Subject: New seabed crawler for our diamond ship

We mine diamonds from gravel on the sea floor, 100 to 140 m down, with our own ship and treatment plant. We need a tracked seabed mining crawler that loosens the gravel and sends it up to us as slurry. We would order one a year.

From one stand it must clear a strip at least 17 m wide, one pass in 30 s, and reach 0.8 m below its own tracks over that whole width. Its mouth must push sideways through packed gravel with 120 kN. The plant stands 15 m above the sea and takes 12,000 m³/h. Stones up to 150 mm must come up; any that could jam the line must stay below. The crawler travels at 0.25 m/s on firm gravel and climbs 15° banks, also on our quay ramps in air.

The ship sets these limits:
- 370 t in air, 8 m wide, 32 m long ready to work.
- The hoist's socket goes into a 300 mm gap on a 280 mm pin. Reckon with twice the weight in a swell.
- The slurry hose has a DN800 PN10 flange to EN 1092-1, and can put 8 bar on your end.
- The umbilical is 120 mm thick and carries 6.6 kV, 3.3 kV and fibre.

If power or the link fails, everything must stop and hold. Sand, salt water and weeks without a hand on the machine are normal. This is a premium product: a lost day costs us more than heavier steel, but parts that wear must be replaceable aboard.

The builder is a heavy engineering works with machining, forming, welding, grinding and painting. It can call on foundries, forges, moulders, electronics assemblers, steel stockholders and subsea equipment suppliers.

Regards,
Head of Mining Equipment

## Design

**What the ship and seabed ask**

1. **Load cases.** At 140 m the sea presses with 14 bar. A lift in swell is 2 × 370 t × 9.81 = 7.3 MN. A 15° bank in air asks 0.94 MN, plus about 0.53 MN of rolling resistance, taken as 15%.

2. **The pump goes down with the crawler.** Slurry of 1,150 kg/m³ is 12% heavier than the sea, so a 140 m column needs 17 m of extra head. A pump on the ship can draw only about 10 m.

**Sweeping without turning the crawler**

3. **A boom on a slewing post.** Turning the whole crawler would grind its tracks through the bed on every pass. A slewing ring under the upper works would turn the pump and motor too, with its teeth in sand. A pass needs only 70°, so two cylinders turn a post on two king pins. The luff axis crosses the slew axis.

4. **Boom length.** With the nozzle flat on level ground, the boom points 12.9° down and the mouth is 16.8 m from the slew axis. The strip is 2 × 16.8 × sin 35° = 19.3 m.

5. **Slew force.** The cylinders are 320/200 at 250 bar. As a return pass starts, one pulls 1.23 MN on 1.88 m and the other pushes 2.01 MN on 0.11 m: 2.5 MNm, or 150 kN at the mouth.

6. **King pins.** At the 300 bar reliefs the luff cylinders give 9.8 MNm on their shortest lever and 12.6 on their longest. Over 3.06 m between bushes that is 3.2 and 4.1 MN, or 34 and 43 MPa on a 340 × 280 bronze bush. The lip seals look outward, so that fresh grease drives the sand out.

7. **Luff and tilt.** Two more 320/200 cylinders lift with 2 × 2.01 MN × 2.04 m = 8.2 MNm on their shortest lever. Boom, head and full nozzle ask about 5 MNm in air (40 t × 5.5 m + 11 t × 12.5 m + 9 t × 16 m). Two 250/125 cylinders tilt the head, with 1.0 MNm at worst against about 0.6.

8. **Boom section.** It is a tapered S355 box with 40 mm sides, 50 at the tip. The stress beside its windows when the nozzle jams must be worked out before release, and tested.

**Moving gravel through moving joints**

9. **One 800 mm bore throughout.** It matches the ship's hose and gives 6.6 m/s at 12,000 m³/h. The 940 mm hose runs through boom and post. A slack loop of such hose would not fit the 1,500 mm throat. Luffing changes its run by 40° × 22.5 = 900 mm, so a slip joint of 1,100 stroke takes that up. A second, of 550, serves the tilt.

10. **Pump.** A 2 m impeller at 300 rpm has a rim speed of 31 m/s, worth about 50 m of head. That asks about 2.9 MW at 65% efficiency; the motor gives 108 kNm, or 3.4 MW. Direct drive avoids a submerged gearbox, and the 47 t motor at the stern helps to balance the boom. At 8 bar each of 24 M30 cover bolts carries 111 kN, against 393 of preload.

11. **Wear and stones.** Casing, liners and impeller are cast 42CrMo4, induction hardened. White iron would last longer, but is brittle and hard to tap. Bars over the mouth leave central openings of 220 × 235 mm; the impeller has four vanes and 640 mm between shrouds. Sixteen 19 mm water jets loosen the bed.

**Carrying and driving 370 t**

12. **Tracks.** Shoes 1,070 wide on a 7.35 m run give a mean of about 200 kPa under water; 800 mm shoes would give 270. Each drive gives 600 kNm on a 676 mm radius, so both pull 1.77 MN against the 1.47 of the bank.

13. **Drive flanges without dowels.** Forty M30 bolts clamp each bare, dry joint. At 353 kN each after settling and 0.15 friction, the sprocket slips at 1,000 kNm and the case at 950; the peak is 720. Bolt holes of 33 mm let any sprocket fit any hub.

14. **Chain tension.** In reverse the idler sees at most 2 × 720 / 0.676 = 2.13 MN. A locked 320 mm cylinder holds 2.41 MN at its relief.

15. **Flooded steelwork.** Sealed, a girder's 920 mm wall, 40 thick, would see 1.41 × 920² / (2 × 40²) = 373 MPa. Both its ends therefore have openings, and cross members, columns and braces have 45 mm flood holes. Twenty-four stand-off anodes protect the steel.

16. **Lifting tower.** The pin bends at up to 110 MPa at rest and 220 in swell. The 813 × 40 tube carries 75 MPa.

**Power, hoses and holding still**

17. **Bought subsea units.** Two 315 kW power units feed 700 l/min each. Compensators hold oil-filled housings 0.7 bar above the sea. Control boards sit in three dry stainless pods. Spring brakes hold the tracks, and load-holding valves lock the cylinders when the stop loop opens.

18. **Lines.** Most hoses and cables for the boom pass through the post. Ducts take others to the track motors, and a grease pump serves the king and main pins.

**Making one a year**

- Boom, post, chassis, head and track frames: cut or rolled plate and sawn sections, welded, then bored in line. No dies pay at this volume. Large boom plates are butted from panels with double bevels.
- Cage: bent and coped 219 mm tube.
- Sprockets, idlers, shoes and pump wet parts: sand castings, machined only where they fit. Draft and core access shape them.
- Hinge pins: hardened stainless, ground. Bushes: bronze.
- Nozzle sole, sides and mouth: 450 HB wear steel, preheated for welding.

**Assembly and service**

1. Weld and paint the chassis with its cage.
2. Fit rollers, idlers, tensioners and drives to the track frames; bolt these below the chassis, then fit chains and shoes.
3. Pin on the slew cylinders and post.
4. Set the motor, lower the pump on its pedestal, then fit the coupling element and discharge pipe.
5. Pin on boom, then head, with their cylinders.
6. Fit pods and deck units, lay lines, fill and test.
7. Bolt on the nozzle aboard with 16 bolts, and connect its jet hose.

For service, with the coupling element, suction piece and discharge pipe off, the pump slides back and lifts off whole.

**Check against the brief**

- Depth 140 m: the large steel boxes flood; seals to be tested.
- Strip 17 m, 0.8 m down: met, 19.0 m wide at 0.94 m down. Below −18° of luff, slew is held to 20° so that the boom clears beam and track.
- Pass in 30 s: met, 70° at 3°/s is 23 s, which leaves 6 s for ramps. It takes up to 660 of the 1,400 l/min.
- Side push 120 kN: met on level ground, 150 kN. Missed across a 15° slope: the boom's weight under water takes 4.3 × sin 15° × cos 35° = 0.9 MNm, and leaves 95 kN. That needs larger slew cylinders, unless the buyer, who is still to be asked, sweeps only flatter ground.
- Loosening the gravel: 16 jets; to be tested in packed gravel.
- 12,000 m³/h to 15 m: to be tested. Lifting takes 15 + 140 × 125 / 1,150 = 30 m of the pump's 50; the losses, with the ship's hose, have to be reckoned against the other 20.
- Stones: to be tested. 150 mm fits the central openings square on, but the mouth slants at 45°, so straight along the pipe only 235 × cos 45° − 50 × sin 45° = 131 mm is clear. A stone that meets a bar should still slide in: at 45° the suction pushes it through the opening as hard as against the bar, so only friction above tan 45° = 1 could hold it, and gravel on steel has about 0.5. Round stones over 235 mm stay below; angular ones of 150 mm and long ones are to be tested. If stones hang, the gaps between the cross bars must grow from 235 to 263 mm, which clears 150.
- Travel 0.25 m/s: met, 700 / 0.5 / 345 × 4.2 m = 17 m/min, or 0.28. It uses nearly all the oil, so the crawler does not sweep at full speed while driving.
- 15° bank: pull met; grip to be tested.
- 370 t: to be tested; the estimate is 370 t, with no margin, so plate must be thinned where its stress allows, and the crawler must be weighed.
- 8 m wide: to be tested; 7,999 mm nominal. Weld scatter can exceed that, so the cage must be set inward and measured.
- 32 m long: met, 28.8.
- Lift at twice the weight: to be tested by a proof lift; the middle portal beam reaches about 250 MPa with hinged ends. That is only 345 / 250 = 1.4 below yield, too little for a hanging load, so all three portal beams, which are one part and could be mixed up, must be S460 instead of S355: 440 / 250 = 1.76 at the same weight, but with dearer plate and preheated welds. The front one also holds the post's upper bracket; its stress under both loads is still to be worked out.
- Hoist, hose and umbilical interfaces: met, with a 300 mm gap and 280 mm pin, a DN800 PN10 flange (24 M30 on 950 mm), a 122 mm bore for the umbilical, and a box for 6.6 kV, 3.3 kV and fibre.
- 8 bar: bolts hold; casing to be pressure tested.
- Stop and hold: provided; to be tested.
- Weeks without a hand: greasing is automatic; to be tested.
- Sand and salt water: seals, paint and anodes are provided; seal wear is to be tested and anode life calculated.
- Wear parts replaceable aboard: shoes, sprockets, liners and impeller unbolt, but the nozzle's wear steel is welded and changes with the nozzle; to be tested.
- Cost: not costed.

Known weak spots: shoe bolts bear on cast skin and need retightening. Weeks without a hand don't allow that, so the shoes must be milled flat under the bolt heads and where they sit on the links, at the price of more machining. Whether the bolts then stay tight for weeks is to be tested. The fits of roller and idler seals and the thrust spacer's bore need proving. Cable glands and the control boards' circuits are not drawn, and are still to be proven.

The model that follows still has the S355 beams, the unmilled shoes, the cage at its full width and the plate not yet thinned. All four must be put right before it is released for building, and the slew cylinders too if the buyer sweeps across 15° slopes.

design.py (build123d, millimetres) builds the pieces and their assembly, and ends with product, the parts list, where each made piece names the folder of its shop programs. Part 1 of 6:

FILE: design.py
"""Tracked seabed diamond mining crawler, 370 t: x across, y rearward, z up; the boom points to -y."""

import functools
import itertools
import math

from build123d import *
from build123d.topology.shape_core import SkipClean


# ---- Stock and finishes
S355, WEAR, ALLOY, STAINLESS = "structural steel S355", "wear steel 450 HB", "alloy steel 42CrMo4", "stainless steel 316"
BRONZE, CAST_STEEL = "phosphor bronze", "cast steel"
PIN_STEEL = "stainless steel 420"
ORANGE, RED, YELLOW, WHITE = "#e8601c paint", "#b8344a paint", "#e8b820 paint", "#e6e3dc paint"
GREY, DARK, PRIMER, SHOE_GREY = "#a4a6a6 paint", "#333436 paint", "#94888a paint", "#57504b paint"
THICK, MEDIUM, PLATE, THIN, LIGHT = 50, 40, 30, 20, 15  # plate thicknesses
ROOT_GAP = 0.1  # a side, where a ground boss is set into a bored hole, or a plate into a slot, and welded
ROOT_FACE, FACED = 4, 0.5  # the land between the two bevels of a butt seam; what comes off a plate that is faced after welding
LEAD_IN = (3, 5)  # the chamfer of a large pin or bush: across, along
HOLD_DOWN = 7  # holes for the screws that hold a plate while it is milled
# Flats and boxes wider than the mills roll come from the stockholder, cut or welded from plate.
DRAFT = 1.5
FLOOD = 45  # holes that let the sea into closed sections, whose walls its 14 bar would dish
O_CORD, GROOVE_W, GROOVE_DEPTH, GASKET_T = 5, 6, 4, 6
HEX_HEADS = {16: (24, 10), 20: (30, 12.5), 24: (36, 15), 30: (46, 18.7)}  # ISO 4017: across flats, height
M16, M20, M24, M30 = HEX_HEADS
CLEAR = {M16: 17.5, M20: 22, M24: 26, M30: 33}
COARSE = {M16: 2, M20: 2.5, M24: 3, M30: 3.5}

# ---- Pins and bushes: one size for luff and tilt, one for all cylinder eyes, and the king pins
PIN_D, PIN_L, KEEPER_D, PIN_CIRCLE = 220, 455, 340, (285, 130)  # the keeper is bolted to the lug on one circle, and to the pin on the other
EYE_PIN_D, EYE_PIN_L, EYE_KEEPER_D, EYE_PIN_CIRCLE = 140, 265, 250, (200, 80)
PIN_BOLTS, PIN_PLAY, SLIP_FIT = 3, 0.25, 0.1
GREASE_WAY, GREASE_HOLE, GREASE_ZS = 36, 12, (-125, -335)  # a cross hole in the middle of each bush
BUSH_D, BUSH_L, BUSH_FLANGE, BUSH_FLANGE_T, PRESS = 260, 150, 330, 10, 0.08
BOSS_D, BOSS_L, CLEVIS, EYE_GAP, EYE_W = 420, 317.5, 350, 160, 156
SHIM_T = 6  # on each side of a boss; ground to suit the welded forks, from 1 to 12
LUG_R, EYE_LUG_R = 280, 170
KING_D, KING_SEAT, KING_BUSH_L, LIP_SEAL_T = 340, 380, 280, 20  # 3.2 MN at the upper pin is 34 MPa on its bush
KING_KEEPER, KING_PIN_CIRCLE, THRUST_WASHER_D = 460, (400, 200), 560
KING_WAY, KING_HOLE, KING_REACH = 90, 14, 880  # the king pins are bored, and the bore is their grease way

# ---- Tracks; x from the middle of a track
TRACK_X = 3065
PITCH, TEETH, LINK_IN, LINK_OUT, LINK_SEAT, LINK_RAIL, CHAIN_BUSH = 350, 12, 75, 145, 80, 90, 110
SHOE_W, SHOE_L, SHOE_T, GROUSER_H, GROUSER_W, GROUSER_Y, MUD_HOLE = 1070, 340, 40, 25, 50, 135, 90
SHOE_HOLES = [(x, y) for x in (-110, 110) for y in (-60, 60)]
PITCH_R = PITCH / 2 / math.sin(math.pi / TEETH)
CHAIN_Z = GROUSER_H + SHOE_T + LINK_SEAT
WHEEL_Z, RUN_START, RUN_LINKS, REAR_RAMP, FRONT_RAMP, IDLER_Y = 1110, -3955, 21, 4, 2, -4466
REAR_RISE = WHEEL_Z - PITCH_R * math.sin(math.radians(60)) - CHAIN_Z
SPROCKET_Y = RUN_START + RUN_LINKS * PITCH + math.sqrt((REAR_RAMP * PITCH) ** 2 - REAR_RISE**2) - PITCH_R / 2
SPROCKET_T, SPROCKET_TIP = 100, 715
HUB_D, HUB_FLANGE, HUB_CIRCLE, CASE_CIRCLE, CASE_PILOT, DRIVE_BOLTS = 850, 1040, 944, 900, 660, 40  # the bolts of each drive flange carry its torque by friction, on bare, dry faces
PILOT_PLAY = 0.2  # the pilot of each drive flange carries the pull of the chain
SEAT_T, POCKET_PLAY, MOTOR_GUARD_R, MOTOR_GUARD_LEG, MOTOR_GUARD_L = THIN - FACED, 3, 365, 150, 1195
IDLER_R, IDLER_RIB, IDLER_HUB, RIB_W = 563.3, 590, 186, 130
ROLLER_D, ROLLER_RIB, ROLLER_L, ROLLER_BORE, ROLLER_SEAT, ROLLER_BUSH_L = 280, 330, 360, 130, 140, 120
JOURNAL, AXLE_END, AXLE_L, BRACKET_X, BRACKET_H, BRACKET_BOLT = 110, 100, 490, 191, 175, 125
ROLLER_SEAL, IDLER_SEAL = (150, 190), (300, 340)  # face seals: bore, outside
SEAL_POCKET, FACE_SEAL_L, END_PLAY, COLLAR_L, OIL_WAY, OIL_THREAD = 40, 26, 0.5, 40.5, 21, 55
ROLLER_Z = CHAIN_Z + LINK_RAIL + ROLLER_D / 2
ROLLER_PITCH = 905
ROLLER_YS = [-3900 + k * ROLLER_PITCH for k in range(9)]
FRAME_IN, FRAME_OUT, FRAME_TOP = 250, 300, 1380
RAIL_Z, RAIL_T, RAIL_IN, RAIL_W, RAIL_L = ROLLER_Z + BRACKET_H, 60, 185, 165, 3500
RAIL_MID = (ROLLER_YS[4] + ROLLER_YS[5]) / 2
FRAME_LOW, FRAME_HIGH = RAIL_Z + RAIL_T, FRAME_TOP - THICK
NOSE_Y, NOSE_Z, FRAME_SEAMS, TAIL_Y = -4680, 830, (-1700, 1950), 3680
TOP_MID, TOP_L, CARRIER_PITCH = 150, 3500, 2200
CARRIER_YS = [TOP_MID + k * CARRIER_PITCH for k in (-1, 0, 1)]
YOKE_H, YOKE_X, YOKE_NOSE, YOKE_BACK, YOKE_T, GUIDE_PLAY, BULKHEAD_YS = 336, 198, 190, -3770, 120, 2, (-2350, 600, 2800)
SLACKEN, TAKE_UP = 300, 100  # the idler goes back to open the chain, and forward as this wears
TENSION_BORE, TENSION_ROD, TENSION_TUBE = 320, 200, 380
TENSION_ROD_HOLES = [(x, z) for x in (-90, 90) for z in (-90, 90)]
TENSION_FOOT_HOLES = [(x, z) for x in (-160, 160) for z in (-160, 160)]
GUARD_YS, GUARD_RIBS, SKID_X = [RAIL_MID + k * 3 * ROLLER_PITCH for k in (-1, 0, 1)], (-680, 0, 680), 250
GUIDE_YS = [-3250 + k * 300 for k in range(4)]
TAIL_GUARD_HOLES = [(3560, z) for z in (720, 970, 1220)]
HATCH, HATCH_WINDOW = (-2700, 985, -1750, 1270), (-2280, 1060, -1850, 1195)
HATCH_HOLES = [(-2660 + k * 290, z) for k in range(4) for z in (1020, 1235)]
WASH_OUT, WASH_OUT_Z, WASH_OUT_YS = 50, FRAME_LOW + 45, [y + hand * BRACKET_BOLT for y in ROLLER_YS[1:] for hand in (-1, 1)]  # over each roller's bolts
WING_IN, WING_Y, WING_L = 1560, -3250, 6000
SOLE_HOLES = [(x, WING_Y + 250 + k * 500) for x in (1635, 2465) for k in range(12)]

# ---- Chassis
GIRDER, GIRDER_X, GIRDER_L, GIRDER_Y = dict(type="box", w=700, h=1000, wall=40, r=45), 2050, 4450, -3200
GIRDER_IN, GIRDER_OUT, GIRDER_LOW, DECK_Z = GIRDER_X - 350, GIRDER_X + 350, FRAME_TOP + THICK, FRAME_TOP + THICK + 1000
STRAP_W, STRAP_L = 600, 800  # over the girder's splice
CONDUIT, CONDUIT_Y, CONDUIT_HOLE, DUCT = dict(type="tube", d=89, wall=8), -1625, 60, dict(type="box", w=200, h=300, wall=10, r=15)  # hose ways to the tensioner and the track motor
CONDUIT_X, DUCT_LOW = GIRDER_OUT + CONDUIT["d"] / 2, WHEEL_Z + MOTOR_GUARD_LEG + 40
BEAM_BACK, BEAM_LOW, KING_BOSS, KING_COVER, KING_CIRCLE = -2000, 1630, 700, 840, 770
ANODE_X, ANODE_Z, ANODE_HOLES = 1130, 2040, ((-80, 0), (80, 0))
HULL_ANODE_HOLES, CROSS_ANODES, ANODE_FOOT = ((-490, 0), (490, 0)), (-1090, 0, 1090), 10  # 24 stand-off anodes of 1.4 A each, on every link
CROSS, CROSS_YS = dict(type="box", w=600, h=600, wall=30, r=35), (-300, 1300, 3700, 5300)
BED, BED_X, BED_Y, BED_END = dict(type="box", w=400, h=400, wall=40, r=45), 1250, 3400, 7550
COLUMN, COLUMN_X, COLUMN_YS, PORTAL_Z = dict(type="box", w=500, h=500, wall=30, r=35), 1960, (-400, 1950), 5900
BRACE, BRACE_LEAN, BRACE_TOP = dict(type="box", w=480, h=450, wall=25, r=50), 33, 4950
PORTAL, PORTAL_YS = dict(type="box", w=500, h=600, wall=30, r=35), (-400, 700, 1950)
PORTAL_TOP = PORTAL_Z + PORTAL["h"]
STEP_ZS, ANCHOR_ZS = (3350, 3750, 4150, 4550), (2800, 3550, 4350)
BRACKET_Z, BRACKET_NOSE, BRACKET_W, BLOCK_T, WING_ZS = 5860, -2900, 900, 470, (5960, 6390)
TOWER, TOWER_Y, TOWER_TOP, LIFT_Z, LIFT_HALF = dict(type="tube", d=813, wall=40), 200, 7700, 8130, 400
LIFT_FACE, LIFT_TOP, RIB_Z, LIFT_PIN_L = -450, 8400, 8020, 960
LIFT_PIN_D, HOIST_GAP, TRUNNION_D, TRUNNION_L = 280, 300, 457.2, 240  # the hoist's socket lies between the inner cheeks: 110 MPa in the pin at rest, and 220 at 2 g, of 500
LIFT_BOLT_Z = LIFT_PIN_L / 2 - LIFT_HALF + M30 / 2 + PIN_PLAY
UMBILICAL_Y, UMBILICAL_HOLE, RESTRICTOR_L, RESTRICTOR_HOLES = 530, 130, 700, [(x, y) for x in (-100, 100) for y in (-100, 100)]  # behind the hoist

# ---- Cage
TUBE = dict(type="tube", d=219, wall=12.5)
BENT_TUBE = TUBE | dict(d=218.8)  # the same stock, as it comes off the bender
TUBE_R, BEND_R, COPE, EAR = TUBE["d"] / 2, 400, TUBE["d"], 75  # a coped end stops EAR short of the other tube's axis
CAGE_X, LOW_Z, MID_Z, TOP_Z, HOOP_Z, BAY = 3890, 2830, 5250, 6580, 7090, 2400
STATIONS = [-1850 + k * BAY for k in range(5)]
BOW_Y, BOW_LEG, HOOP_ARM = -2650, 800, 900
POST, POST_X = dict(type="box", w=200, h=200, wall=12, r=18), 2330
OUTRIGGER = dict(type="box", w=200, h=140, wall=10, r=15)
PROP_XS, EYE_OFFSET = (2950, 3500), 450
DECK_X, DECK_W, ROW_X, ROW_YS, TANK_X, TANK_BOLT, TANK_YS = 3100, 1320, 400, (-900, -300, 300, 900), 300, 270, (-700, 0, 700)
BAYS = [y + BAY / 2 for y in STATIONS[:-1]]
LOWER_DECK, UPPER_DECK = LOW_Z + OUTRIGGER["h"] / 2 + PLATE, MID_Z + OUTRIGGER["h"] / 2 + PLATE
WIRE, STERN_ZS = dict(type="round", d=30), (3480, 4800, 5980)
ROD, ROD_EAR, ROD_ZS = dict(type="round", d=31.75), 108, (3300, 3650, 5750, 6150)  # 1 1/4 inch bar, coped and welded between the posts
GUARD_X, GUARD_Y, GUARD_KNEE, GUARD_Z, GUARD_SLOPE, ROOF_X, ROOF_Z = 3570, -2200, 3280, 6050, 42, 1840, 6900
SKID_Z, SKID_YS, DROP_YS, REAR_DROP_Y, STERN_Z = 1170, (-900, 4950), (-1550, 2950), 6150, 1350
DRAIN, DRAIN_L, RAIL_DRAINS, SKID_DRAINS = dict(type="tube", d=141, wall=10), 140, (-2140, 7050), (DROP_YS[0], 4400)
KNEE_RUN, STRUT_LUG, RIDGE_LUG = 250, 850, 240

# ---- Slew post; s runs up its front face, t back from it
SLEW_Y, SLEW_RANGE = -2550, 35
POST_FOOT, POST_LEAN, POST_H, POST_DEPTH, POST_HALF, POST_SEAM = (-2880, 2680), 15, 3250, 800, 1400, 2150
POST_R, THROAT_HALF, THROAT_R, THROAT_LOW, THROAT_HIGH, HEEL_HALF = 900, 750, 400, 700, 2700, 450
WASHER_T, KING_PROUD = 10, 10
HEEL_Z, KING_BOSS_L = DECK_Z + KING_PROUD + 2 * WASHER_T, DECK_Z + KING_PROUD - BEAM_LOW
TONGUE_T = KING_BUSH_L + 2 * LIP_SEAL_T
TONGUE_Z, TONGUE_Y = BRACKET_Z - 20 - TONGUE_T, -2850
POST_RIB_Y, POST_RIB_L, POST_RIB_ZS = -2050, 650, (5200, 5420)
CHAFE_T, CHAFE_L, SOFFIT_ANODES = 450, 700, (-150, 150)
SLEW_Z, SLEW_ROD_PIN, SLEW_BASE_PIN, SLEW_PAD = 5100, (1250, -1130), (350, 1970), (830, -1330)

# ---- Boom; u runs forward from the luff pin, v up
LUFF_Z, LUFF_RANGE = 5300, (-25, 15)
ROOT_HALF, TIP_HALF, KNEE_U, TIP_U, BOOM_TOP = 1300, 960, 5450, 9400, 40
ROOT_TOP, ROOT_LOW, KNEE, CHIN, TOP_END = (0, 360), (80, -510), (KNEE_U, -1820), (9850, -1050), 10450
HEAD_PIN = (10950, -70)
TAPER = math.atan2(ROOT_HALF - TIP_HALF, TIP_U - KNEE_U)
TAPER_END = KNEE_U + (TIP_U - KNEE_U) / math.cos(TAPER)  # as the side lies flat
SIDE_SEAMS, STRAKE_V, TOP_SEAMS, BELLY_SEAM, APRON_U = (2640, 4130, 7600), -800, (2700, 7900), 7650, 4300  # panels that fit the cutting table
TOP_LIP, WEB_X, ROOT_FLANGE, DIAPHRAGM_US, HOSE_HOLE, HOSE_VS = 45, 1060, 460, (5100, 7620), 1100, (-880, -680)
ROOT_BAR_U, ROOT_BAR_V, ROOT_BAR_L = 330, -565, 900
WEB_ANODE, KNEE_ANODE, HEAD_ANODE = (1050, 100), (950, -1050), (480, 840)
RAM_X, RAM_BOOM_PIN, RAM_POST_PIN = 510, (4330, -1900), (-3250, 2780)
TILT_X, TILT_BOOM_PIN, TILT_RANGE = 750, (8450, 450), 50
KEEL_H, KEEL_END = 280, TIP_U + 100
STOOL, STOOL_L, STOOL_U, STOOL_X = dict(type="box", w=400, h=300, wall=25, r=30), 800, 7930, 330
LIP_US, CHIN_LUG_U = range(2000, 4600, 500), 9380
JET_OFFSET, JET_US, CRADLE_US, JET_DROP, JET_CREST = 230, (9450, 6950), (9200, 9000, 6750, 6550), (1000, 4850), 900
PACK_X, PACK_U, CANISTER_U = 800, 3950, 4900
CANISTER_HOLES = [(x, y) for x in (-205, 205) for y in (-205, 205)]
RAM = dict(bore=320, rod=200, tube=390, barrel=2290, closed=2620)  # luff and slew
TILT_RAM = dict(bore=250, rod=125, tube=290, barrel=1800, closed=2900)

# ---- Head; w runs forward from the head pin, v up
AXIS_V, HORN_W, HEAD_FRONT, FLANGE_W, SPINE_X, HORN_X = -260, 950, 2650, 3080, 670, 880
RAIL_V, SPINE_V, HORN_PIN = (-200, 180), (1010, 540), (340, 1270)
SLEEVE_TAIL, SLOT_WS, SLOT_W, SLOT_ANGLES = ((450, 85), (1200, 35)), (1380, 1930, 2480), 110, ((2, 24), (40, 70))
SPOOL_CIRCLE, SPOOL_BOLTS, SPOOL_RIBS, NOZZLE_FLANGE, NOZZLE_CIRCLE, NOZZLE_BOLTS = 1260, 16, 8, 1250, 1120, 16
JET_EAR, JET_STUB_L = (1060, 180), 110
FACE_RING, FACE_CORD, FACE_GROOVE, GUIDE_D = 900, 10, (13, 8), 40
GUIDE_PINS = [(hand * NOZZLE_CIRCLE / 2, 0) for hand in (-1, 1)]
MAST_HALF, MAST_LEAN, MAST_NECK, NECK_HALF = 130, 33, (1090, 2340), 195
MAST_HOLES = [(x, w) for x in (-215, 215) for w in (390, 790)]
NECK_HOLES = [(x, y) for x in (-160, 160) for y in (-160, 160)]
SONAR_ZS, SONAR_TOP, SONAR_BACK, SONAR_EDGE, SONAR_GUARD, SONAR_RUNGS = (290, 590), 690, -100, 30, 190, (350, 560)

# ---- Slurry line and dredge pump; the pump's own z runs rearward from the middle of its casing
BORE, PIPE = 800, dict(type="tube", d=864, wall=32)
DN800 = dict(d=1015, circle=950, bolts=24)  # EN 1092-1, PN10, M30
DN200 = dict(d=340, circle=295, bolts=12)  # EN 1092-1, PN16, M20
JET_BORE, JET_PIPE = 199, dict(type="tube", d=219, wall=10)
BENT_PIPE = JET_PIPE | dict(d=BENT_TUBE["d"])
HOSE_D, HOSE_END_L, RELIEF_L = 940, 500, 650
# Two slip joints take up what luff and tilt ask of the hose's length: stroke, how far it is drawn out at 0, and mm a degree
LUFF_SLIP, TILT_SLIP, SLIP_OVERLAP, SLIP_CIRCLE, SLIP_BOLTS = (1100, 610, 22.5), (550, 500, -6), 250, 1220, 12
SLING_U, SLING_D = 1700, 24  # a wire sling carries the hose behind the long joint, and keeps side load off its sleeve
PUMP_Y, PUMP_Z = 2850, 3600
CASING_R, CASING_HALF, CASING_WALL, CASING_MOUTH, OUTLET_X, OUTLET_Z = 1550, 500, 90, 1030, 1050, 1750
COVER_R, COVER_T, SUCTION_T, SPIGOT, COVER_CIRCLE, COVER_BOLTS = 1170, 80, 120, 20, 2220, 24
LINER_R, LINER_T, LINER_CIRCLE, LINER_BOLTS, LINER_WASHER_T = CASING_MOUTH - 2, CASING_WALL - SPIGOT, 1840, 6, 2
CORD_D, CORD_CORNER = 20, 27  # the cord lies in the corner between casing, cover and liner, squeezed by a fifth, and seals all three
IMPELLER_R, IMPELLER_HALF, SHROUD_T, VANES, VANE_T, HUB_R = 1000, 400, 80, 4, 80, 235
SHAFT_D, SHAFT_FROM, SHAFT_L, KEY_W, KEY_H, KEY_L, KEY_SINK = 280, 130, 1920, 63, 32, 250, 20  # keys to DIN 6885, two opposite at each end
BEARING_D, HOUSING_D, HOUSING_FROM, HOUSING_L, CAP_CIRCLE, CAP_BOLTS = 460, 660, 900, 800, 570, 6
FLOATING_W, BEARING_W, THRUST_D, THRUST_W, THRUST_STEP, CARRIER_T = 146, 180, 440, 95, 35, 30  # bearings NU 3156, 24156 and 29356
WALL_Z, WALL_T, WALL_HALF, WALL_PILOT, WALL_CIRCLE, WALL_BOLTS = 640, THICK - FACED, 745, 700, 1300, 16
SADDLE_ZS, SADDLE_R, KNEE_H, SEAL_D, SEAL_CIRCLE, SLEEVE_D, LIP_SEAL_D = (1060, 1490), 560, 600, 380, 480, 320, 360
SHAFT_END, CLAMP_GAP, HUB_L, HUB_RECESS, COUPLING_L, COUPLING_D, COUPLING_CIRCLE, COUPLING_BOLTS = SHAFT_FROM + SHAFT_L, 2, 342, 60, 170, 860, 740, 12
COUPLING_FROM = SHAFT_END + CLAMP_GAP + HUB_RECESS  # with the coupling out, the pump slides back from under the portal and lifts off its bed whole
PEDESTAL_HOLES = [(x, y) for x in (-BED_X, BED_X) for y in (3650, 3950, 4250, 4500)]
MOTOR_L, MOTOR_R, MOTOR_SHAFT = 2050, 1130, 340
MOTOR_Y = PUMP_Y + COUPLING_FROM + COUPLING_L + HUB_RECESS + CLAMP_GAP + MOTOR_SHAFT
MOTOR_HOLES = [(x, MOTOR_Y + 230 + k * 530) for x in (-BED_X, BED_X) for k in range(4)]
RISER_L, METER_Z, TAPPING_Z, STAY_HOLES = 1700, 300, 800, [(x, y) for x in (-220, 220) for y in (-130, 0, 130)]

# ---- Control pod
POD_D, POD_BORE, POD_SEAT, POD_L, POD_CAP_T, POD_SPIGOT, POD_CIRCLE, POD_SCREWS, POD_AXIS = 290, 240, 244, 400, 25, 30, 267, 6, 220
BOARD_SIZE, BOARD_T, SPACER_L = (160, 120), 1.6, 25
BOARD_HOLES = [(x, y) for x in (-73, 73) for y in (-53, 53)]
PENETRATORS = [(0, -88), (0, 88)]

# ---- Nozzle, which lies beside the crawler; a runs along it toward its flange
NOZZLE_AT, NOZZLE_TURN, NOZZLE_SLOPE, NOZZLE_L, NOZZLE_FACE = (-2150, -15650), -22, 19, 3500, (970, 1540)
STUB_L, STUB_LEAN, STUB_AT, STUB_TURN = 555, 35, 1160, -65
JACKET, MOUTH_BEVEL = dict(type="tube", d=965, wall=20), 45  # jet water runs to the mouth between jacket and pipe
JET_D, JETS = 19, 16  # together they pass 720 m3/h at 16 bar
GRID_XS, GRID_YS = (-135, 135), (-285, 0, 285)
FIN_ANGLES, FIN_PLATE_ZS = (45, 90, 135), (1250, 1920)

PIECES = {}


def title(make):
    return make.__name__.removeprefix("make_").replace("_", " ").capitalize()


def made(material=S355, finish=ORANGE, **more):
    """Enters a piece that the shop makes."""
    def enter(make):
        PIECES[title(make)] = dict(folder=make.__name__.removeprefix("make_"), material=material, finish=finish, **more)
        return functools.cache(make)
    return enter


def bought(name, finish="steel", kg=None, material="steel", **more):
    """Enters a piece that is bought."""
    def enter(make):
        PIECES[title(make)] = dict(bought=name, material=material, finish=finish, **more, **({"grams": kg * 1000} if kg else {}))
        return functools.cache(make)
    return enter


# ---- Sketches and stock shapes
def circle_of(diameter, count, start=None):
    """Points of a bolt circle; they straddle the axes unless a start angle is given."""
    start = 180 / count if start is None else start
    return [(diameter / 2 * math.cos(a), diameter / 2 * math.sin(a)) for a in (math.radians(start + k * 360 / count) for k in range(count))]


SLURRY_BOLTS, JET_BOLTS = (circle_of(size["circle"], size["bolts"]) for size in (DN800, DN200))


def holes(points, d, about=(0, 0)):
    return [(about[0] + x, about[1] + y, d) for x, y in points]


def by_size(drilled):
    return [(d, [hole[:2] for hole in drilled if hole[2] == d]) for d in dict.fromkeys(hole[2] for hole in drilled)]


def pin_holes(at, d=PIN_D, circle=PIN_CIRCLE):
    """A pin's bore, and the tapped holes for its keeper."""
    return [(*at, d), *holes(circle_of(circle[0], PIN_BOLTS, 90), M20, at)]


def eye_holes(at):
    return pin_holes(at, EYE_PIN_D, EYE_PIN_CIRCLE)


def on_line(a, b, x):
    """The point at x on the line through a and b."""
    return x, a[1] + (b[1] - a[1]) * (x - a[0]) / (b[0] - a[0])


def tangent(point, centre, radius, hand):
    """Where a line from point touches a circle, on its left (hand 1) or right (-1)."""
    angle = math.atan2(point[1] - centre[1], point[0] - centre[0]) - hand * math.acos(radius / math.dist(point, centre))
    return centre[0] + radius * math.cos(angle), centre[1] + radius * math.sin(angle)


def outline(*corners):
    """A polygon; a corner with a third number is rounded with that radius."""
    if sum(a[0] * b[1] - a[1] * b[0] for a, b in zip(corners, corners[1:] + corners[:1])) < 0:
        corners = corners[::-1]
    with BuildSketch() as sketch:
        Polygon(*(c[:2] for c in corners), align=None)
        for x, y, radius in (c for c in corners if len(c) == 3):
            fillet(sketch.vertices().sort_by_distance((x, y, 0))[0], radius)
    return sketch.sketch


def oblong(x0, y0, x1, y1, radius=0):
    return outline(*((x, y, radius) if radius else (x, y) for x, y in ((x0, y0), (x1, y0), (x1, y1), (x0, y1))))


def disc(d, at=(0, 0)):
    with BuildSketch() as sketch:
        with Locations(at):
            Circle(d / 2)
    return sketch.sketch


def lug(pin, radius, *corners):
    """An outline that runs anticlockwise through corners and closes round a pin."""
    start, end = tangent(corners[-1][:2], pin, radius, -1), tangent(corners[0][:2], pin, radius, 1)
    with BuildSketch() as sketch:
        add(outline(*corners, start, pin, end))
        add(disc(2 * radius, pin))
    return sketch.sketch


def plate(thickness, *faces, less=(), drilled=(), within=None):
    """A flat piece on z = 0: its faces, less its windows, with holes (x, y, d); within: the panel that is taken from it."""
    with BuildPart() as part:
        with BuildSketch():
            for face in faces:
                add(face)
            if less:
                add(less, mode=Mode.SUBTRACT)
            if within:
                add(within, mode=Mode.INTERSECT)
            for d, points in by_size(drilled):
                with Locations(*points):
                    Circle(d / 2, mode=Mode.SUBTRACT)
        extrude(amount=thickness)
    return part.part


def butted(blank, *seams):
    """A plate with a double bevel along each seam (a, b), which has the metal on its left; the weld goes right through, and is dressed flush."""
    thickness = blank.bounding_box().size.Z
    land, out = ROOT_FACE / 2, thickness / 2
    with BuildPart() as panel:
        add(blank)
        for a, b in seams:
            way = Vector(b) - Vector(a)
            with BuildSketch(Plane((*a, out), x_dir=Vector(0, 0, 1).cross(way), z_dir=way)):
                for up in (-1, 1):
                    add(outline((-1, up * (land - 1)), (out + 1 - land, up * (out + 1)), (-1, up * (out + 1))))
            extrude(amount=way.length, mode=Mode.SUBTRACT)
    return panel.part


def flat(w, h):
    return dict(type="rect", w=w, h=h, r=0)


def profile(section):
    """The cross-section of a length of stock."""
    with BuildSketch() as sketch:
        if section["type"] in ("round", "tube"):
            Circle(section["d"] / 2)
        elif section["r"]:
            RectangleRounded(section["w"], section["h"], section["r"])
        else:
            Rectangle(section["w"], section["h"])
        if section["type"] == "tube":
            Circle(section["d"] / 2 - section["wall"], mode=Mode.SUBTRACT)
        if section["type"] == "box":
            RectangleRounded(section["w"] - 2 * section["wall"], section["h"] - 2 * section["wall"], section["r"] - section["wall"], mode=Mode.SUBTRACT)
    return sketch.sketch


def bar(section, length, start=0, end=0, drilled=(), top_only=False, copes=()):
    """Stock sawn to length along z. start, end: degrees by which a cut leans, its +y side further along.
    drilled: holes (x, z, d) along y, through all or through the top wall only; copes: (z, axis, d) for the tubes that it meets."""
    size = profile(section).bounding_box().size
    with BuildPart() as part:
        with BuildSketch(Plane.XY.offset(-size.Y * bool(start))):
            add(profile(section))
        extrude(amount=length + size.Y * (bool(start) + bool(end)))
        for z, angle, keep in ((0, start, Keep.TOP), (length, end, Keep.BOTTOM)):
            if angle:
                split(bisect_by=Plane(Pos(0, 0, z) * Rot(angle, 0, 0)), keep=keep)
        if drilled:
            with BuildSketch(Plane.XZ.offset(-size.Y)):
                for d, points in by_size(drilled):
                    with Locations(*points):
                        Circle(d / 2)
            extrude(amount=size.Y * (1 if top_only else 2), mode=Mode.SUBTRACT)
        for z, axis, d in copes:
            with Locations(Plane((0, 0, z), z_dir=axis)):
                Cylinder(d / 2, 2 * max(d, size.X), mode=Mode.SUBTRACT)
    return part.part


def set_in(hole, bore, length):
    """A boss that is welded into a hole of that size."""
    return bar(dict(type="tube", d=hole - 2 * ROOT_GAP, wall=(hole - bore) / 2 - ROOT_GAP), length)


def straights(radius, points):
    """Stock on its way through points: the direction and the length of each straight between its bends."""
    legs = [Vector(b) - Vector(a) for a, b in zip(points, points[1:])]
    cuts = [0, *(radius * math.tan(math.radians(a.get_angle(b) / 2)) for a, b in zip(legs, legs[1:])), 0]
    return [(leg.normalized(), leg.length - start - end) for leg, start, end in zip(legs, cuts, cuts[1:])]


def bent(section, radius, *points):
    """Tube or rod bent through points."""
    runs = straights(radius, points)
    face = Plane(points[0], z_dir=runs[0][0]) * profile(section).face()
    with BuildPart() as part:
        for (way, length), (onward, _) in zip(runs, [*runs[1:], (None, 0)]):
            extrude(face, length, way)
            if onward is not None:
                face, normal = Pos(way * length) * face, way.cross(onward).normalized()
                axis = Axis(face.center() + normal.cross(way) * radius, normal)
                revolve(face, axis, way.get_angle(onward))
                face = face.rotate(axis, way.get_angle(onward))
    return part.part


def turned(*corners, drilled=()):
    """A piece of revolution about z through corners (r, z), with through holes (x, y, d)."""
    with BuildPart() as part:
        with BuildSketch(Plane.XZ):
            add(outline(*corners))
        revolve(axis=Axis.Z)
        for d, points in by_size(drilled):
            with Locations(*points):
                Hole(d / 2)
    return part.part


def stepped(*steps, bore=0):
    """The corners of a shaft whose steps (d, z0, z1) follow each other along z."""
    return [(bore / 2, steps[0][1]), *((d / 2, z) for d, *ends in steps for z in ends), (bore / 2, steps[-1][2])]


def tapped(points, d, z0, z1):
    """The threads of a bought part, along its z."""
    return [{"male": False, "d": d, "pitch": COARSE[d], "from": [x, y, z0], "to": [x, y, z1]} for x, y in points]


def blind_holes(points, d, z, depth, way=1):
    """Tapped holes that go in from the face at z; way: the side that this face looks to."""
    with BuildPart() as drills:
        with Locations(*(Plane((x, y, z), z_dir=(0, 0, -way)) for x, y in points)):
            Cylinder(d / 2, depth, align=(Align.CENTER, Align.CENTER, Align.MIN))
    return drills.part


def o_ring(bore, cord=O_CORD):
    with BuildPart() as ring:
        Torus((bore + cord) / 2, cord / 2)
    return ring.part


def lip_seal(shaft, seat):
    r, out = shaft / 2, seat / 2
    return turned((r, 6), (r + 10, 0), (out, 0), (out, LIP_SEAL_T), (out - 7, LIP_SEAL_T), (out - 7, 8), (r, 14))


def groove(r, bore, z):
    """The corners of an O-ring's groove in a shaft of radius r that lies in that bore; the cord is squeezed by a fifth."""
    root = bore / 2 - GROOVE_DEPTH
    return [(r, z - GROOVE_W / 2), (root, z - GROOVE_W / 2), (root, z + GROOVE_W / 2), (r, z + GROOVE_W / 2)]


def hex_bolt(d, length):
    flats, head = HEX_HEADS[d]
    with BuildPart() as bolt:
        with BuildSketch():
            RegularPolygon(flats / 2, 6, major_radius=False)
        extrude(amount=head)
        Cylinder(d / 2, length, align=(Align.CENTER, Align.CENTER, Align.MAX))
    return bolt.part


def bolt(d, length):
    """Enters a hexagon bolt of grade 10.9, which goes in with thread locker; the piece's function gets its sizes."""
    def enter(make):
        piece = functools.wraps(make)(lambda: make(d, length))
        if d <= M24:
            return bought(f"ISO4017 M{d}x{length}")(piece)
        return bought(f"hexagon bolt M{d}x{length}, grade 10.9", threads=[{"male": True, "d": d, "pitch": COARSE[d], "from": [0, 0, 0], "to": [0, 0, -length]}])(piece)
    return enter


# ---- Pins and bushes
def keeper_spots(circle):
    return [*circle_of(circle[0], PIN_BOLTS, 90), *circle_of(circle[1], PIN_BOLTS, 30)]


def pivot_pin(d, length, circle):
    r = (d - PIN_PLAY) / 2
    with BuildPart() as pin:
        add(turned((0, -length), (r - 3, -length), (r, 6 - length), (r, -1), (r - 1, 0), (0, 0)))
        add(blind_holes(keeper_spots(circle)[PIN_BOLTS:], M20, 0, 50), mode=Mode.SUBTRACT)
    return pin.part


def flanged_bush(bore, seat, length, flange):
    """The flange stands on z = 0 and the seat goes down from it."""
    r, inner, end = (seat + PRESS) / 2, bore / 2, BUSH_FLANGE_T - length
    return turned((inner, end), (r - 1, end), (r, end + 3), (r, 0), (flange / 2, 0), (flange / 2, BUSH_FLANGE_T), (inner + 1, BUSH_FLANGE_T), (inner, BUSH_FLANGE_T - 1))


def greased(blank, d, outlets, way=GREASE_WAY, outlet=GREASE_HOLE):
    """Grease comes in through the keeper, and out under each bush."""
    floor = min(outlets) - 15
    with BuildPart() as pin:
        add(blank)
        add(turned((0, 0), (way / 2, 0), (way / 2, floor), (0, floor - 0.3 * way)), mode=Mode.SUBTRACT)
        with Locations(*(Plane((0, d / 2, z), z_dir=(0, 1, 0)) for z in outlets)):
            Hole(outlet / 2, d / 2)
    return pin.part


@made(PIN_STEEL, "steel")
def make_main_pin():
    return greased(pivot_pin(PIN_D, PIN_L, PIN_CIRCLE), PIN_D, GREASE_ZS)


@made()
def make_main_keeper():
    return plate(PLATE, disc(KEEPER_D), drilled=[(0, 0, M16), *holes(keeper_spots(PIN_CIRCLE), CLEAR[M20])])


@made(PIN_STEEL, "steel")
def make_eye_pin():
    return pivot_pin(EYE_PIN_D, EYE_PIN_L, EYE_PIN_CIRCLE)


@made()
def make_eye_keeper():
    return plate(PLATE, disc(EYE_KEEPER_D), drilled=holes(keeper_spots(EYE_PIN_CIRCLE), CLEAR[M20]))


@made(BRONZE, "bronze")
def make_main_bush():
    return flanged_bush(PIN_D, BUSH_D, BUSH_L, BUSH_FLANGE)


@made()
def make_pivot_boss():
    return set_in(BOSS_D, BUSH_D, BOSS_L)


@made(STAINLESS, "steel")
def make_hinge_shim():
    return plate(SHIM_T, disc(BUSH_FLANGE), drilled=[(0, 0, PIN_D + 1)])


def king_pin(length):
    r, (across, along) = (KING_D - PIN_PLAY) / 2, LEAD_IN
    with BuildPart() as pin:
        add(turned((0, -length), (r - across, -length), (r, along - length), (r, 0), (0, 0)))
        add(blind_holes(keeper_spots(KING_PIN_CIRCLE)[PIN_BOLTS:], M20, 0, 50), mode=Mode.SUBTRACT)
    return greased(pin.part, KING_D, [max(LEAD_IN[1] + TONGUE_T / 2 - length, -KING_REACH)], KING_WAY, KING_HOLE)


@made(PIN_STEEL, "steel")
def make_king_pin():
    return king_pin(BRACKET_Z + BLOCK_T - TONGUE_Z + LEAD_IN[1])


@made(PIN_STEEL, "steel")
def make_heel_pin():
    return king_pin(HEEL_Z + TONGUE_T - BEAM_LOW + LEAD_IN[1])


@made()
def make_king_keeper():
    return plate(PLATE, disc(KING_KEEPER), drilled=[(0, 0, M16), *holes(keeper_spots(KING_PIN_CIRCLE), CLEAR[M20])])


@made(BRONZE, "bronze")
def make_king_bush():
    r, (across, along) = (KING_SEAT + PRESS) / 2, LEAD_IN
    return turned((KING_D / 2, 0), (r - across, 0), (r, along), (r, KING_BUSH_L), (KING_D / 2, KING_BUSH_L))


@bought(f"radial shaft seal {KING_D} x {KING_SEAT} x {LIP_SEAL_T}, NBR", "black rubber", 0.7, "rubber NBR")
def make_king_seal():  # its lip looks outward, so that fresh grease drives the sand out
    return lip_seal(KING_D - PIN_PLAY, KING_SEAT)


@bolt(M20, 70)
def make_pin_bolt(d, length):
    return hex_bolt(d, length)


@made(finish=RED)
def make_lifting_lug():
    return plate(PLATE, lug((0, 110), 65, (-130, 0), (130, 0)), drilled=[(0, 110, 50)])


# ---- Track frames
def wash_outs(start, end):
    return [(y, WASH_OUT_Z, WASH_OUT) for y in WASH_OUT_YS if start < y < end]


@made()
def make_frame_nose():
    """The tensioner's lines come in by the window of the inner plate, and are reached by that of the outer."""
    shape = outline((NOSE_Y, NOSE_Z), (-3600, NOSE_Z), (RAIL_MID - RAIL_L, FRAME_LOW), (FRAME_SEAMS[0], FRAME_LOW), (FRAME_SEAMS[0], FRAME_HIGH),
                    (TOP_MID - TOP_L, FRAME_HIGH), (TOP_MID - TOP_L, FRAME_TOP), (NOSE_Y, FRAME_TOP))
    return plate(THICK, shape, less=[oblong(*HATCH_WINDOW, 40)], drilled=[*holes(HATCH_HOLES, M20), *wash_outs(NOSE_Y, FRAME_SEAMS[0])])


@made()
def make_frame_hatch():
    return plate(LIGHT, oblong(*HATCH, 20), drilled=holes(HATCH_HOLES, CLEAR[M20]))


@made()
def make_frame_side():
    with BuildPart() as part:
        add(bar(flat(THICK, FRAME_HIGH - FRAME_LOW), FRAME_SEAMS[1] - FRAME_SEAMS[0]))
        with Locations(*(Plane((0, z - (FRAME_LOW + FRAME_HIGH) / 2, y - FRAME_SEAMS[0]), z_dir=(1, 0, 0)) for y, z, d in wash_outs(*FRAME_SEAMS))):
            Hole(WASH_OUT / 2)
    return part.part


@made()
def make_frame_tail():
    return plate(THICK, oblong(FRAME_SEAMS[1], FRAME_LOW, TAIL_Y, FRAME_HIGH), drilled=[*holes(TAIL_GUARD_HOLES, M24), *wash_outs(FRAME_SEAMS[1], TAIL_Y)])


def drive_holes(centre=(0, 0)):
    return [(*centre, CASE_PILOT), *holes(circle_of(CASE_CIRCLE, DRIVE_BOLTS), CLEAR[M30], centre), *holes(circle_of(CASE_PILOT + 100, 4), HOLD_DOWN, centre)]


def drive_seat(start):
    centre = (SPROCKET_Y, WHEEL_Z)
    shape = lug(centre, 550, (TAIL_Y, FRAME_HIGH), (start, FRAME_HIGH), (start, FRAME_LOW), (TAIL_Y, FRAME_LOW))
    return plate(THICK, shape, within=oblong(0, 0, FRAME_SEAMS[1] + 2995, 2000), drilled=drive_holes(centre))


@made()
def make_drive_plate():
    return drive_seat(FRAME_SEAMS[1])


@made()
def make_drive_doubler():  # two on each drive plate carry the chain's overhung pull
    return drive_seat(WING_Y + WING_L + 20)


@made(finish="steel")
def make_drive_ring():  # faced and bored after welding, and left bare under the drive's flange
    return plate(SEAT_T, disc(HUB_FLANGE), drilled=drive_holes())


def trough(r):
    """A U round the origin that opens toward -x."""
    with BuildSketch() as sketch:
        Circle(r)
        split(bisect_by=Plane.YZ)
        add(oblong(-MOTOR_GUARD_LEG, -r, 0, r))
    return sketch.sketch


@made()
def make_motor_guard():  # keeps stones off the track motor and its lines
    return plate(MOTOR_GUARD_L, trough(MOTOR_GUARD_R), less=[trough(MOTOR_GUARD_R - THIN)])


@made()
def make_motor_guard_end():
    return plate(THIN, trough(MOTOR_GUARD_R), drilled=[(MOTOR_GUARD_R - 70, 0, 80)])


@made()
def make_tail_guard():
    return plate(THIN, outline((3480, FRAME_LOW + 20), (3950, FRAME_LOW + 20), (4130, 740), (3930, 900, 150), (3930, FRAME_HIGH), (3480, FRAME_HIGH)), drilled=holes(TAIL_GUARD_HOLES, CLEAR[M24]))


@made()
def make_frame_top():
    along = [BRACKET_BOLT, CARRIER_PITCH - BRACKET_BOLT, CARRIER_PITCH + BRACKET_BOLT]
    return bar(flat(2 * FRAME_OUT, THICK), TOP_L, drilled=[(hand * (BRACKET_X + THICK / 2), z, M24) for hand in (-1, 1) for z in along])


@made()
def make_roller_rail():
    along = [(k + 0.5) * ROLLER_PITCH + hand * BRACKET_BOLT for k in range(4) for hand in (-1, 1)]
    return bar(flat(RAIL_W, RAIL_T), RAIL_L, drilled=[(BRACKET_X + THICK / 2 - RAIL_IN - RAIL_W / 2, z, M24) for z in along])


@made(finish=DARK)
def make_roller_stool():
    """Carries the first roller under the frame's raised nose."""
    return bar(flat(120, NOSE_Z - RAIL_Z), 340, drilled=[(BRACKET_X + THICK / 2 - FRAME_OUT + 60, 170 + hand * BRACKET_BOLT, M24) for hand in (-1, 1)], top_only=True)


@made()
def make_guide_bar():
    return bar(flat(THICK, THICK), 1500)


@made()
def make_frame_bulkhead():
    return plate(THICK, oblong(-FRAME_IN, FRAME_LOW, FRAME_IN, FRAME_HIGH), drilled=[(0, WHEEL_Z, 200), *holes(TENSION_FOOT_HOLES, CLEAR[M24], (0, WHEEL_Z))])


@made()
def make_guard_skid():
    return plate(MEDIUM, outline((-500, 100), (500, 100), (780, 180), (780, 230), (-780, 230), (-780, 180)))


@made()
def make_guard_gusset():
    return plate(MEDIUM, outline((RAIL_IN - 15, 160), (SKID_X - 20, 160), (SKID_X, 230), (SKID_X + MEDIUM, 230), (SKID_X + MEDIUM, 160), (SKID_X + 70, 160), (RAIL_IN + RAIL_W, RAIL_Z), (RAIL_IN, RAIL_Z)))


@made()
def make_chain_guide():
    return plate(MEDIUM, outline((RAIL_IN, 0), (FRAME_OUT, 0), (RAIL_IN + 45, 380), (RAIL_IN, 380)))


@made()
def make_wing_top():
    w = TRACK_X - FRAME_OUT - WING_IN
    return bar(flat(w, THICK), WING_L, drilled=holes(SOLE_HOLES, M30, (-WING_IN - w / 2, -WING_Y)) + [(CONDUIT_X - WING_IN - w / 2, CONDUIT_Y - WING_Y, CONDUIT_HOLE)])


WING_SLOPE = (WING_IN + 140, FRAME_HIGH), (TRACK_X - FRAME_OUT - 260, FRAME_LOW)


@made()
def make_wing_gusset():
    return plate(THICK, outline(*WING_SLOPE, (TRACK_X - FRAME_OUT, FRAME_LOW), (TRACK_X - FRAME_OUT, FRAME_HIGH)))


@made()
def make_wing_slope():
    return bar(flat(PLATE, 1040), WING_L)


@bolt(M30, 100)
def make_frame_bolt(d, length):
    return hex_bolt(d, length)


@bolt(M30, 220)
def make_drive_bolt(d, length):
    return hex_bolt(d, length)


@bolt(M24, 60)
def make_guard_bolt(d, length):
    return hex_bolt(d, length)


# ---- Rollers, idlers and tensioners. Each wheel runs in oil: its bushes, and the collars that take their thrust, lie behind metal face seals.
ROLLER_FLOOR, IDLER_FLOOR = ROLLER_L / 2 - SEAL_POCKET, IDLER_HUB - SEAL_POCKET
COLLAR_Z, FACE_SEAL_Z = BUSH_FLANGE_T + END_PLAY, SEAL_POCKET - FACE_SEAL_L - 1  # from the floor of the pocket


@made(ALLOY, DARK)
def make_roller():
    end, seat, pocket = ROLLER_L / 2, ROLLER_FLOOR - ROLLER_BUSH_L, ROLLER_SEAL[1] / 2
    half = [(ROLLER_BORE / 2, seat), (ROLLER_SEAT / 2, seat), (ROLLER_SEAT / 2, ROLLER_FLOOR - 1), (ROLLER_SEAT / 2 + 1, ROLLER_FLOOR), (pocket, ROLLER_FLOOR), (pocket, end - 1), (pocket + 1, end),
            (ROLLER_D / 2 - 4, end), (ROLLER_D / 2, end - 4), (ROLLER_D / 2, RIB_W / 2), (ROLLER_RIB / 2, RIB_W / 2 - 10)]
    return turned(*half, *((r, -z) for r, z in reversed(half)))


@made(BRONZE, "bronze")
def make_roller_bush():
    return flanged_bush(JOURNAL, ROLLER_SEAT, ROLLER_BUSH_L, ROLLER_SEAL[1] - 10)


def axle(*half):
    """Oil goes in at one end, and out between the bushes."""
    with BuildPart() as part:
        add(turned(*half, *((r, -z) for r, z in reversed(half))))
        with Locations((0, 0, AXLE_L / 2)):
            CounterBoreHole(OIL_WAY / 2, M24 / 2, OIL_THREAD, AXLE_L / 2 + 15)
        with Locations(Plane((0, half[0][0], 0), z_dir=(0, 1, 0))):
            Hole(GREASE_HOLE / 2, half[0][0])
    return part.part


@made(ALLOY, "steel")
def make_roller_axle():
    r, end, journal, shoulder = (AXLE_END + PRESS) / 2, AXLE_L / 2, (JOURNAL - PIN_PLAY) / 2, ROLLER_FLOOR + COLLAR_Z
    return axle((journal, shoulder - 3), (journal - 1, shoulder), (r, shoulder), (r, end - 4), (r - 2, end), (0, end))


def collar(bore, d):
    inner, r = bore / 2, d / 2
    return turned((inner + 1, 0), (r, 0), (r, COLLAR_L - 3), (r - 1, COLLAR_L), (inner + 1, COLLAR_L), (inner, COLLAR_L - 1), (inner, 1))


@made(ALLOY, "steel")
def make_roller_collar():
    return collar(AXLE_END, ROLLER_SEAL[0])


@made(ALLOY, "steel")
def make_idler_collar():
    return collar(PIN_D - SLIP_FIT, IDLER_SEAL[0])


def face_seal(bore, d):  # its two rings and their rubbers are drawn as one
    inner, r = bore / 2, d / 2
    return turned((inner, 0), (r - 1, 0), (r, 2), (r, FACE_SEAL_L), (inner + 12, FACE_SEAL_L), (inner + 10, FACE_SEAL_L - 3), (inner + 8, FACE_SEAL_L), (inner, FACE_SEAL_L))


@bought(f"duo-cone metal face seal in a cassette, {ROLLER_SEAL[0]} x {ROLLER_SEAL[1]} x {FACE_SEAL_L}", kg=1.4)
def make_roller_seal():
    return face_seal(*ROLLER_SEAL)


@bought(f"duo-cone metal face seal in a cassette, {IDLER_SEAL[0]} x {IDLER_SEAL[1]} x {FACE_SEAL_L}", kg=2.8)
def make_idler_seal():
    return face_seal(*IDLER_SEAL)


@bought("screw-in filler plug M24 with a 50 ml piston compensator", kg=0.3, material=STAINLESS, threads=[{"male": True, "d": M24, "pitch": COARSE[M24], "from": [0, 0, 0], "to": [0, 0, -30]}])
def make_oil_plug():
    """It holds the oil at the pressure of the sea."""
    with BuildPart() as plug:
        add(turned(*stepped((OIL_WAY - 1, -220, -30), (M24, -30, 0))))
        with BuildSketch():
            RegularPolygon(6, 6, major_radius=False)
        extrude(amount=-12, mode=Mode.SUBTRACT)
    return plug.part


@made(finish=GREY)
def make_roller_bracket():
    """Its foot lies at +y from the axle."""
    foot = BRACKET_H - THICK
    with BuildPart() as bracket:
        with BuildSketch():
            add(outline((165, foot), (165, BRACKET_H), (-165, BRACKET_H), (-165, foot), (-85, foot, 10), (-85, -85, 84), (85, -85, 84), (85, foot, 10)))
            Circle(AXLE_END / 2, mode=Mode.SUBTRACT)
        extrude(amount=THICK)
        with Locations(*(Plane((hand * BRACKET_BOLT, BRACKET_H, THICK / 2), z_dir=(0, 1, 0)) for hand in (-1, 1))):
            Hole(CLEAR[M24] / 2)
    return bracket.part


@bolt(M24, 90)
def make_roller_bolt(d, length):
    return hex_bolt(d, length)


@made(ALLOY, DARK)
def make_idler():
    half = [(BUSH_D / 2, IDLER_FLOOR), (IDLER_SEAL[1] / 2, IDLER_FLOOR), (IDLER_SEAL[1] / 2, IDLER_HUB), (215, IDLER_HUB), (225, 45, 30), (470, 45, 30), (480, LINK_OUT),
            (IDLER_R - 2, LINK_OUT), (IDLER_R, RIB_W / 2, 5), (IDLER_RIB - 2, RIB_W / 2 - 5)]
    return turned(*half, (IDLER_RIB, 0), *((r, -z, *radius) for r, z, *radius in reversed(half)))


@made(ALLOY, "steel")
def make_idler_axle():
    r, end = (PIN_D - PIN_PLAY) / 2, AXLE_L / 2
    return axle((r, end - 3), (r - 3, end), (0, end))

@made(finish=DARK)
def make_yoke_arm():
    with BuildPart() as arm:
        add(plate(THICK, oblong(IDLER_Y - YOKE_NOSE, -YOKE_H / 2, YOKE_BACK, YOKE_H / 2), drilled=[(IDLER_Y, 0, PIN_D)]))
        with Locations(Plane.YZ.offset(IDLER_Y - YOKE_NOSE).location * Pos(0, THICK / 2) * Rot(0, 180, 0)):
            Hole(M20 / 2, YOKE_NOSE)
    return arm.part


@made(finish=DARK)
def make_yoke_back():
    return bar(flat(YOKE_H, YOKE_T), 2 * (YOKE_X + THICK), drilled=holes(TENSION_ROD_HOLES, CLEAR[M24], (0, YOKE_X + THICK)))


TENSIONER = f"single-acting subsea hydraulic tension cylinder {TENSION_BORE}/{TENSION_ROD} x {SLACKEN + TAKE_UP}, 250 bar, flange mounted, with pilot-operated check valve, 300 bar relief and stroke sensor"
TENSION_L, PISTON_Z, PISTON_L = BULKHEAD_YS[0] - THICK - YOKE_BACK - YOKE_T, 95 + SLACKEN, 230


@bought(TENSIONER, WHITE, 460, threads=tapped(TENSION_FOOT_HOLES, M24, 0, 60))
def make_tension_barrel():
    floor, gland = PISTON_Z - SLACKEN - 5, PISTON_Z + PISTON_L + TAKE_UP + 5
    r, rod = TENSION_TUBE / 2, TENSION_ROD / 2 + 0.1
    with BuildPart() as barrel:
        add(turned((0, 0), (r, 0), (r, gland + 140), (rod, gland + 140), (rod, gland), (TENSION_BORE / 2, gland), (TENSION_BORE / 2, floor), (0, floor)))
        extrude(oblong(-195, -195, 195, 195, 30), 60)
        with Locations(*TENSION_FOOT_HOLES):
            Hole(M24 / 2)
    return barrel.part


@bought(TENSIONER, "chrome", 300, threads=tapped(TENSION_ROD_HOLES, M24, TENSION_L, TENSION_L - 60))
def make_tension_rod():
    with BuildPart() as rod:
        add(turned(*stepped((TENSION_BORE - 0.2, PISTON_Z, PISTON_Z + PISTON_L), (TENSION_ROD, PISTON_Z + PISTON_L, TENSION_L - 60), (320, TENSION_L - 60, TENSION_L))))
        with Locations(*((x, y, TENSION_L) for x, y in TENSION_ROD_HOLES)):
            Hole(M24 / 2, 60)
    return rod.part


@bolt(M20, 90)
def make_long_bolt(d, length):
    return hex_bolt(d, length)


@bolt(M24, 100)
def make_tension_bolt(d, length):
    return hex_bolt(d, length)


@bolt(M24, 160)
def make_yoke_bolt(d, length):
    return hex_bolt(d, length)


# ---- Final drives, chains and shoes
FINAL_DRIVE = "subsea planetary gearbox 345:1, 720 kNm, with 500 cc axial piston motor, wet spring brake with its release valve, face seals and speed pickup"
CASE_FACE, CASE_FLANGE_T = SEAT_T - FRAME_IN, 70


@bought(FINAL_DRIVE, DARK, 1900, threads=tapped(circle_of(CASE_CIRCLE, DRIVE_BOLTS), M30, CASE_FACE, CASE_FACE + CASE_FLANGE_T))
def make_drive_case():
    back = CASE_FACE + CASE_FLANGE_T
    with BuildPart() as case:
        add(turned(*stepped((300, -900, -820), (400, -820, -480), (CASE_PILOT - PILOT_PLAY, -480, CASE_FACE), (HUB_FLANGE, CASE_FACE, back), (800, back, -112), (600, -112, 250))))
        add(blind_holes(circle_of(CASE_CIRCLE, DRIVE_BOLTS), M30, back, CASE_FLANGE_T), mode=Mode.SUBTRACT)
    return case.part


@bought(FINAL_DRIVE, DARK, 2100, threads=tapped(circle_of(HUB_CIRCLE, DRIVE_BOLTS), M30, -SPROCKET_T / 2, -111))
def make_drive_hub():
    r = (HUB_D - PILOT_PLAY) / 2
    return turned((300.1, -111), (HUB_FLANGE / 2, -111), (HUB_FLANGE / 2, -SPROCKET_T / 2), (r, -SPROCKET_T / 2), (r, 440), (r - 30, 470), (300, 470), (280, 510), (0, 510), (0, 251), (300.1, 251),
                  drilled=holes(circle_of(HUB_CIRCLE, DRIVE_BOLTS), M30))


def sprocket_teeth():
    """The rim: a round seat for each chain bush, with room for the scatter of a casting, and straight flanks that open by 45 degrees."""
    floor, seat, flare = PITCH_R - CHAIN_BUSH / 2 - 0.05, CHAIN_BUSH / 2 + POCKET_PLAY, math.radians(45)
    root = floor + seat * (1 - math.sin(flare)), seat * math.cos(flare)
    tip = SPROCKET_TIP - 12, root[1] + SPROCKET_TIP - 12 - root[0]
    turn = lambda k, x, y: Vector(x, y).rotate(Axis.Z, k * 360 / TEETH)
    with BuildSketch() as rim:
        with BuildLine():
            for k in range(TEETH):
                ThreePointArc(turn(k, root[0], -root[1]), turn(k, floor, 0), turn(k, *root))
                Polyline(turn(k, *root), turn(k, *tip), turn(k + 1, tip[0], -tip[1]), turn(k + 1, root[0], -root[1]))
        make_face()
    return rim.sketch


@made(ALLOY, DARK)
def make_sprocket():
    with BuildPart() as sprocket:
        extrude(sprocket_teeth(), SPROCKET_T / 2, both=True, taper=DRAFT)
        Hole(HUB_D / 2)
        with Locations(*circle_of(HUB_CIRCLE, DRIVE_BOLTS)):
            Hole(CLEAR[M30] / 2)
    return sprocket.part


@bolt(M30, 150)
def make_sprocket_bolt(d, length):
    return hex_bolt(d, length)


@functools.cache
def chain_links():
    """The place of each link: x across, y along the chain, z outward, the origin midway between its pins."""
    step = 360 / TEETH
    rim = lambda y, angle: Vector(0, y + PITCH_R * math.cos(math.radians(angle)), WHEEL_Z + PITCH_R * math.sin(math.radians(angle)))
    run = lambda a, b, links: [a + (b - a) * (k / links) for k in range(links)]
    start = Vector(0, RUN_START, CHAIN_Z)
    corner, crest = start + Vector(0, RUN_LINKS * PITCH, 0), rim(SPROCKET_Y, 90)
    top_links = int((SPROCKET_Y - IDLER_Y) // PITCH)
    over = SPROCKET_Y - top_links * PITCH - IDLER_Y
    reach = math.hypot(over, PITCH_R)
    first = math.degrees(math.atan2(PITCH_R, over) + math.acos((reach**2 + PITCH_R**2 - PITCH**2) / (2 * reach * PITCH_R)))
    pins = [*run(start, corner, RUN_LINKS), *run(corner, rim(SPROCKET_Y, -60), REAR_RAMP), *(rim(SPROCKET_Y, -60 + k * step) for k in range(5)),
            *(crest - Vector(0, k * PITCH, 0) for k in range(top_links + 1)), *(rim(IDLER_Y, first + k * step) for k in range(5)), *run(rim(IDLER_Y, first + 5 * step), start, FRONT_RAMP)]
    return [Plane((a + b) / 2, x_dir=(1, 0, 0), z_dir=(b - a).cross(Vector(1, 0, 0))).location for a, b in zip(pins, pins[1:] + pins[:1])]


CHAIN_THREADS = [{"male": False, "d": M24, "pitch": COARSE[M24], "from": list((link * Pos(x, y, LINK_SEAT)).position), "to": list((link * Pos(x, y, LINK_SEAT - 50)).position)}
                 for link in chain_links() for x, y in SHOE_HOLES]


@bought(f"sealed and lubricated track chain, {len(chain_links())} links of {PITCH} pitch, with master link", DARK, 5600, threads=CHAIN_THREADS)
def make_track_chain():
    link = outline((-PITCH / 2, -45), (-135, -LINK_RAIL), (135, -LINK_RAIL), (PITCH / 2, -45), (PITCH / 2, 45), (135, LINK_SEAT), (-135, LINK_SEAT), (-PITCH / 2, 45))
    spots = [Location((at.position.Y, at.position.Z), math.degrees(math.atan2(-at.z_axis.direction.Y, at.z_axis.direction.Z))) for at in chain_links()]
    pins = [(spot * Pos(PITCH / 2, 0)).position for spot in spots]
    with BuildPart() as chain:
        with BuildSketch(Plane.YZ.offset(LINK_IN), Plane.YZ.offset(-LINK_OUT)):
            with Locations(*spots):
                add(link)
            with Locations(*pins):
                Circle(72)
        extrude(amount=LINK_OUT - LINK_IN)
        with BuildSketch(Plane.YZ):
            with Locations(*pins):
                Circle(CHAIN_BUSH / 2)
        extrude(amount=LINK_OUT + 12, both=True)
        with Locations(*(at * Pos(x, y, LINK_SEAT) for at in chain_links() for x, y in SHOE_HOLES)):
            Hole(M24 / 2, 50)
    return chain.part


@made(ALLOY, SHOE_GREY)
def make_track_shoe():
    top, root, crest = SHOE_T + GROUSER_H, GROUSER_W / 2, GROUSER_W / 2 - 7
    half = [(SHOE_L, 0), (SHOE_L, SHOE_T), (GROUSER_Y + root, SHOE_T, 6), (GROUSER_Y + crest, top, 4), (GROUSER_Y - crest, top, 4), (GROUSER_Y - root, SHOE_T, 10)]
    with BuildPart() as shoe:
        with BuildSketch():
            RectangleRounded(SHOE_W, SHOE_L, 12)
        extrude(amount=top + 5, taper=DRAFT)
        with BuildSketch(Plane.YZ):
            add(outline(*half, *((-y, z, *radius) for y, z, *radius in reversed(half))))
        extrude(amount=SHOE_W, both=True, mode=Mode.INTERSECT)
        with Locations(*SHOE_HOLES):
            Hole(CLEAR[M24] / 2)
        Hole(MUD_HOLE / 2)
    return shoe.part


@bolt(M24, 80)
def make_shoe_bolt(d, length):
    return hex_bolt(d, length)


# ---- Chassis
@made()
def make_girder():
    return bar(GIRDER, GIRDER_L)


@made()
def make_girder_strap():  # on top of the splice, which the sole and a cross member cover from below and inside
    return plate(MEDIUM, oblong(-STRAP_W / 2, -STRAP_L / 2, STRAP_W / 2, STRAP_L / 2, 80))


@made()
def make_web_strap():
    return plate(PLATE, oblong(-STRAP_W / 2, -STRAP_L / 2, STRAP_W / 2, STRAP_L / 2, 80))


@made()
def make_hose_conduit():
    return bar(CONDUIT, GIRDER["h"])


@made()
def make_hose_duct():
    return bar(DUCT, DECK_Z - DUCT_LOW)
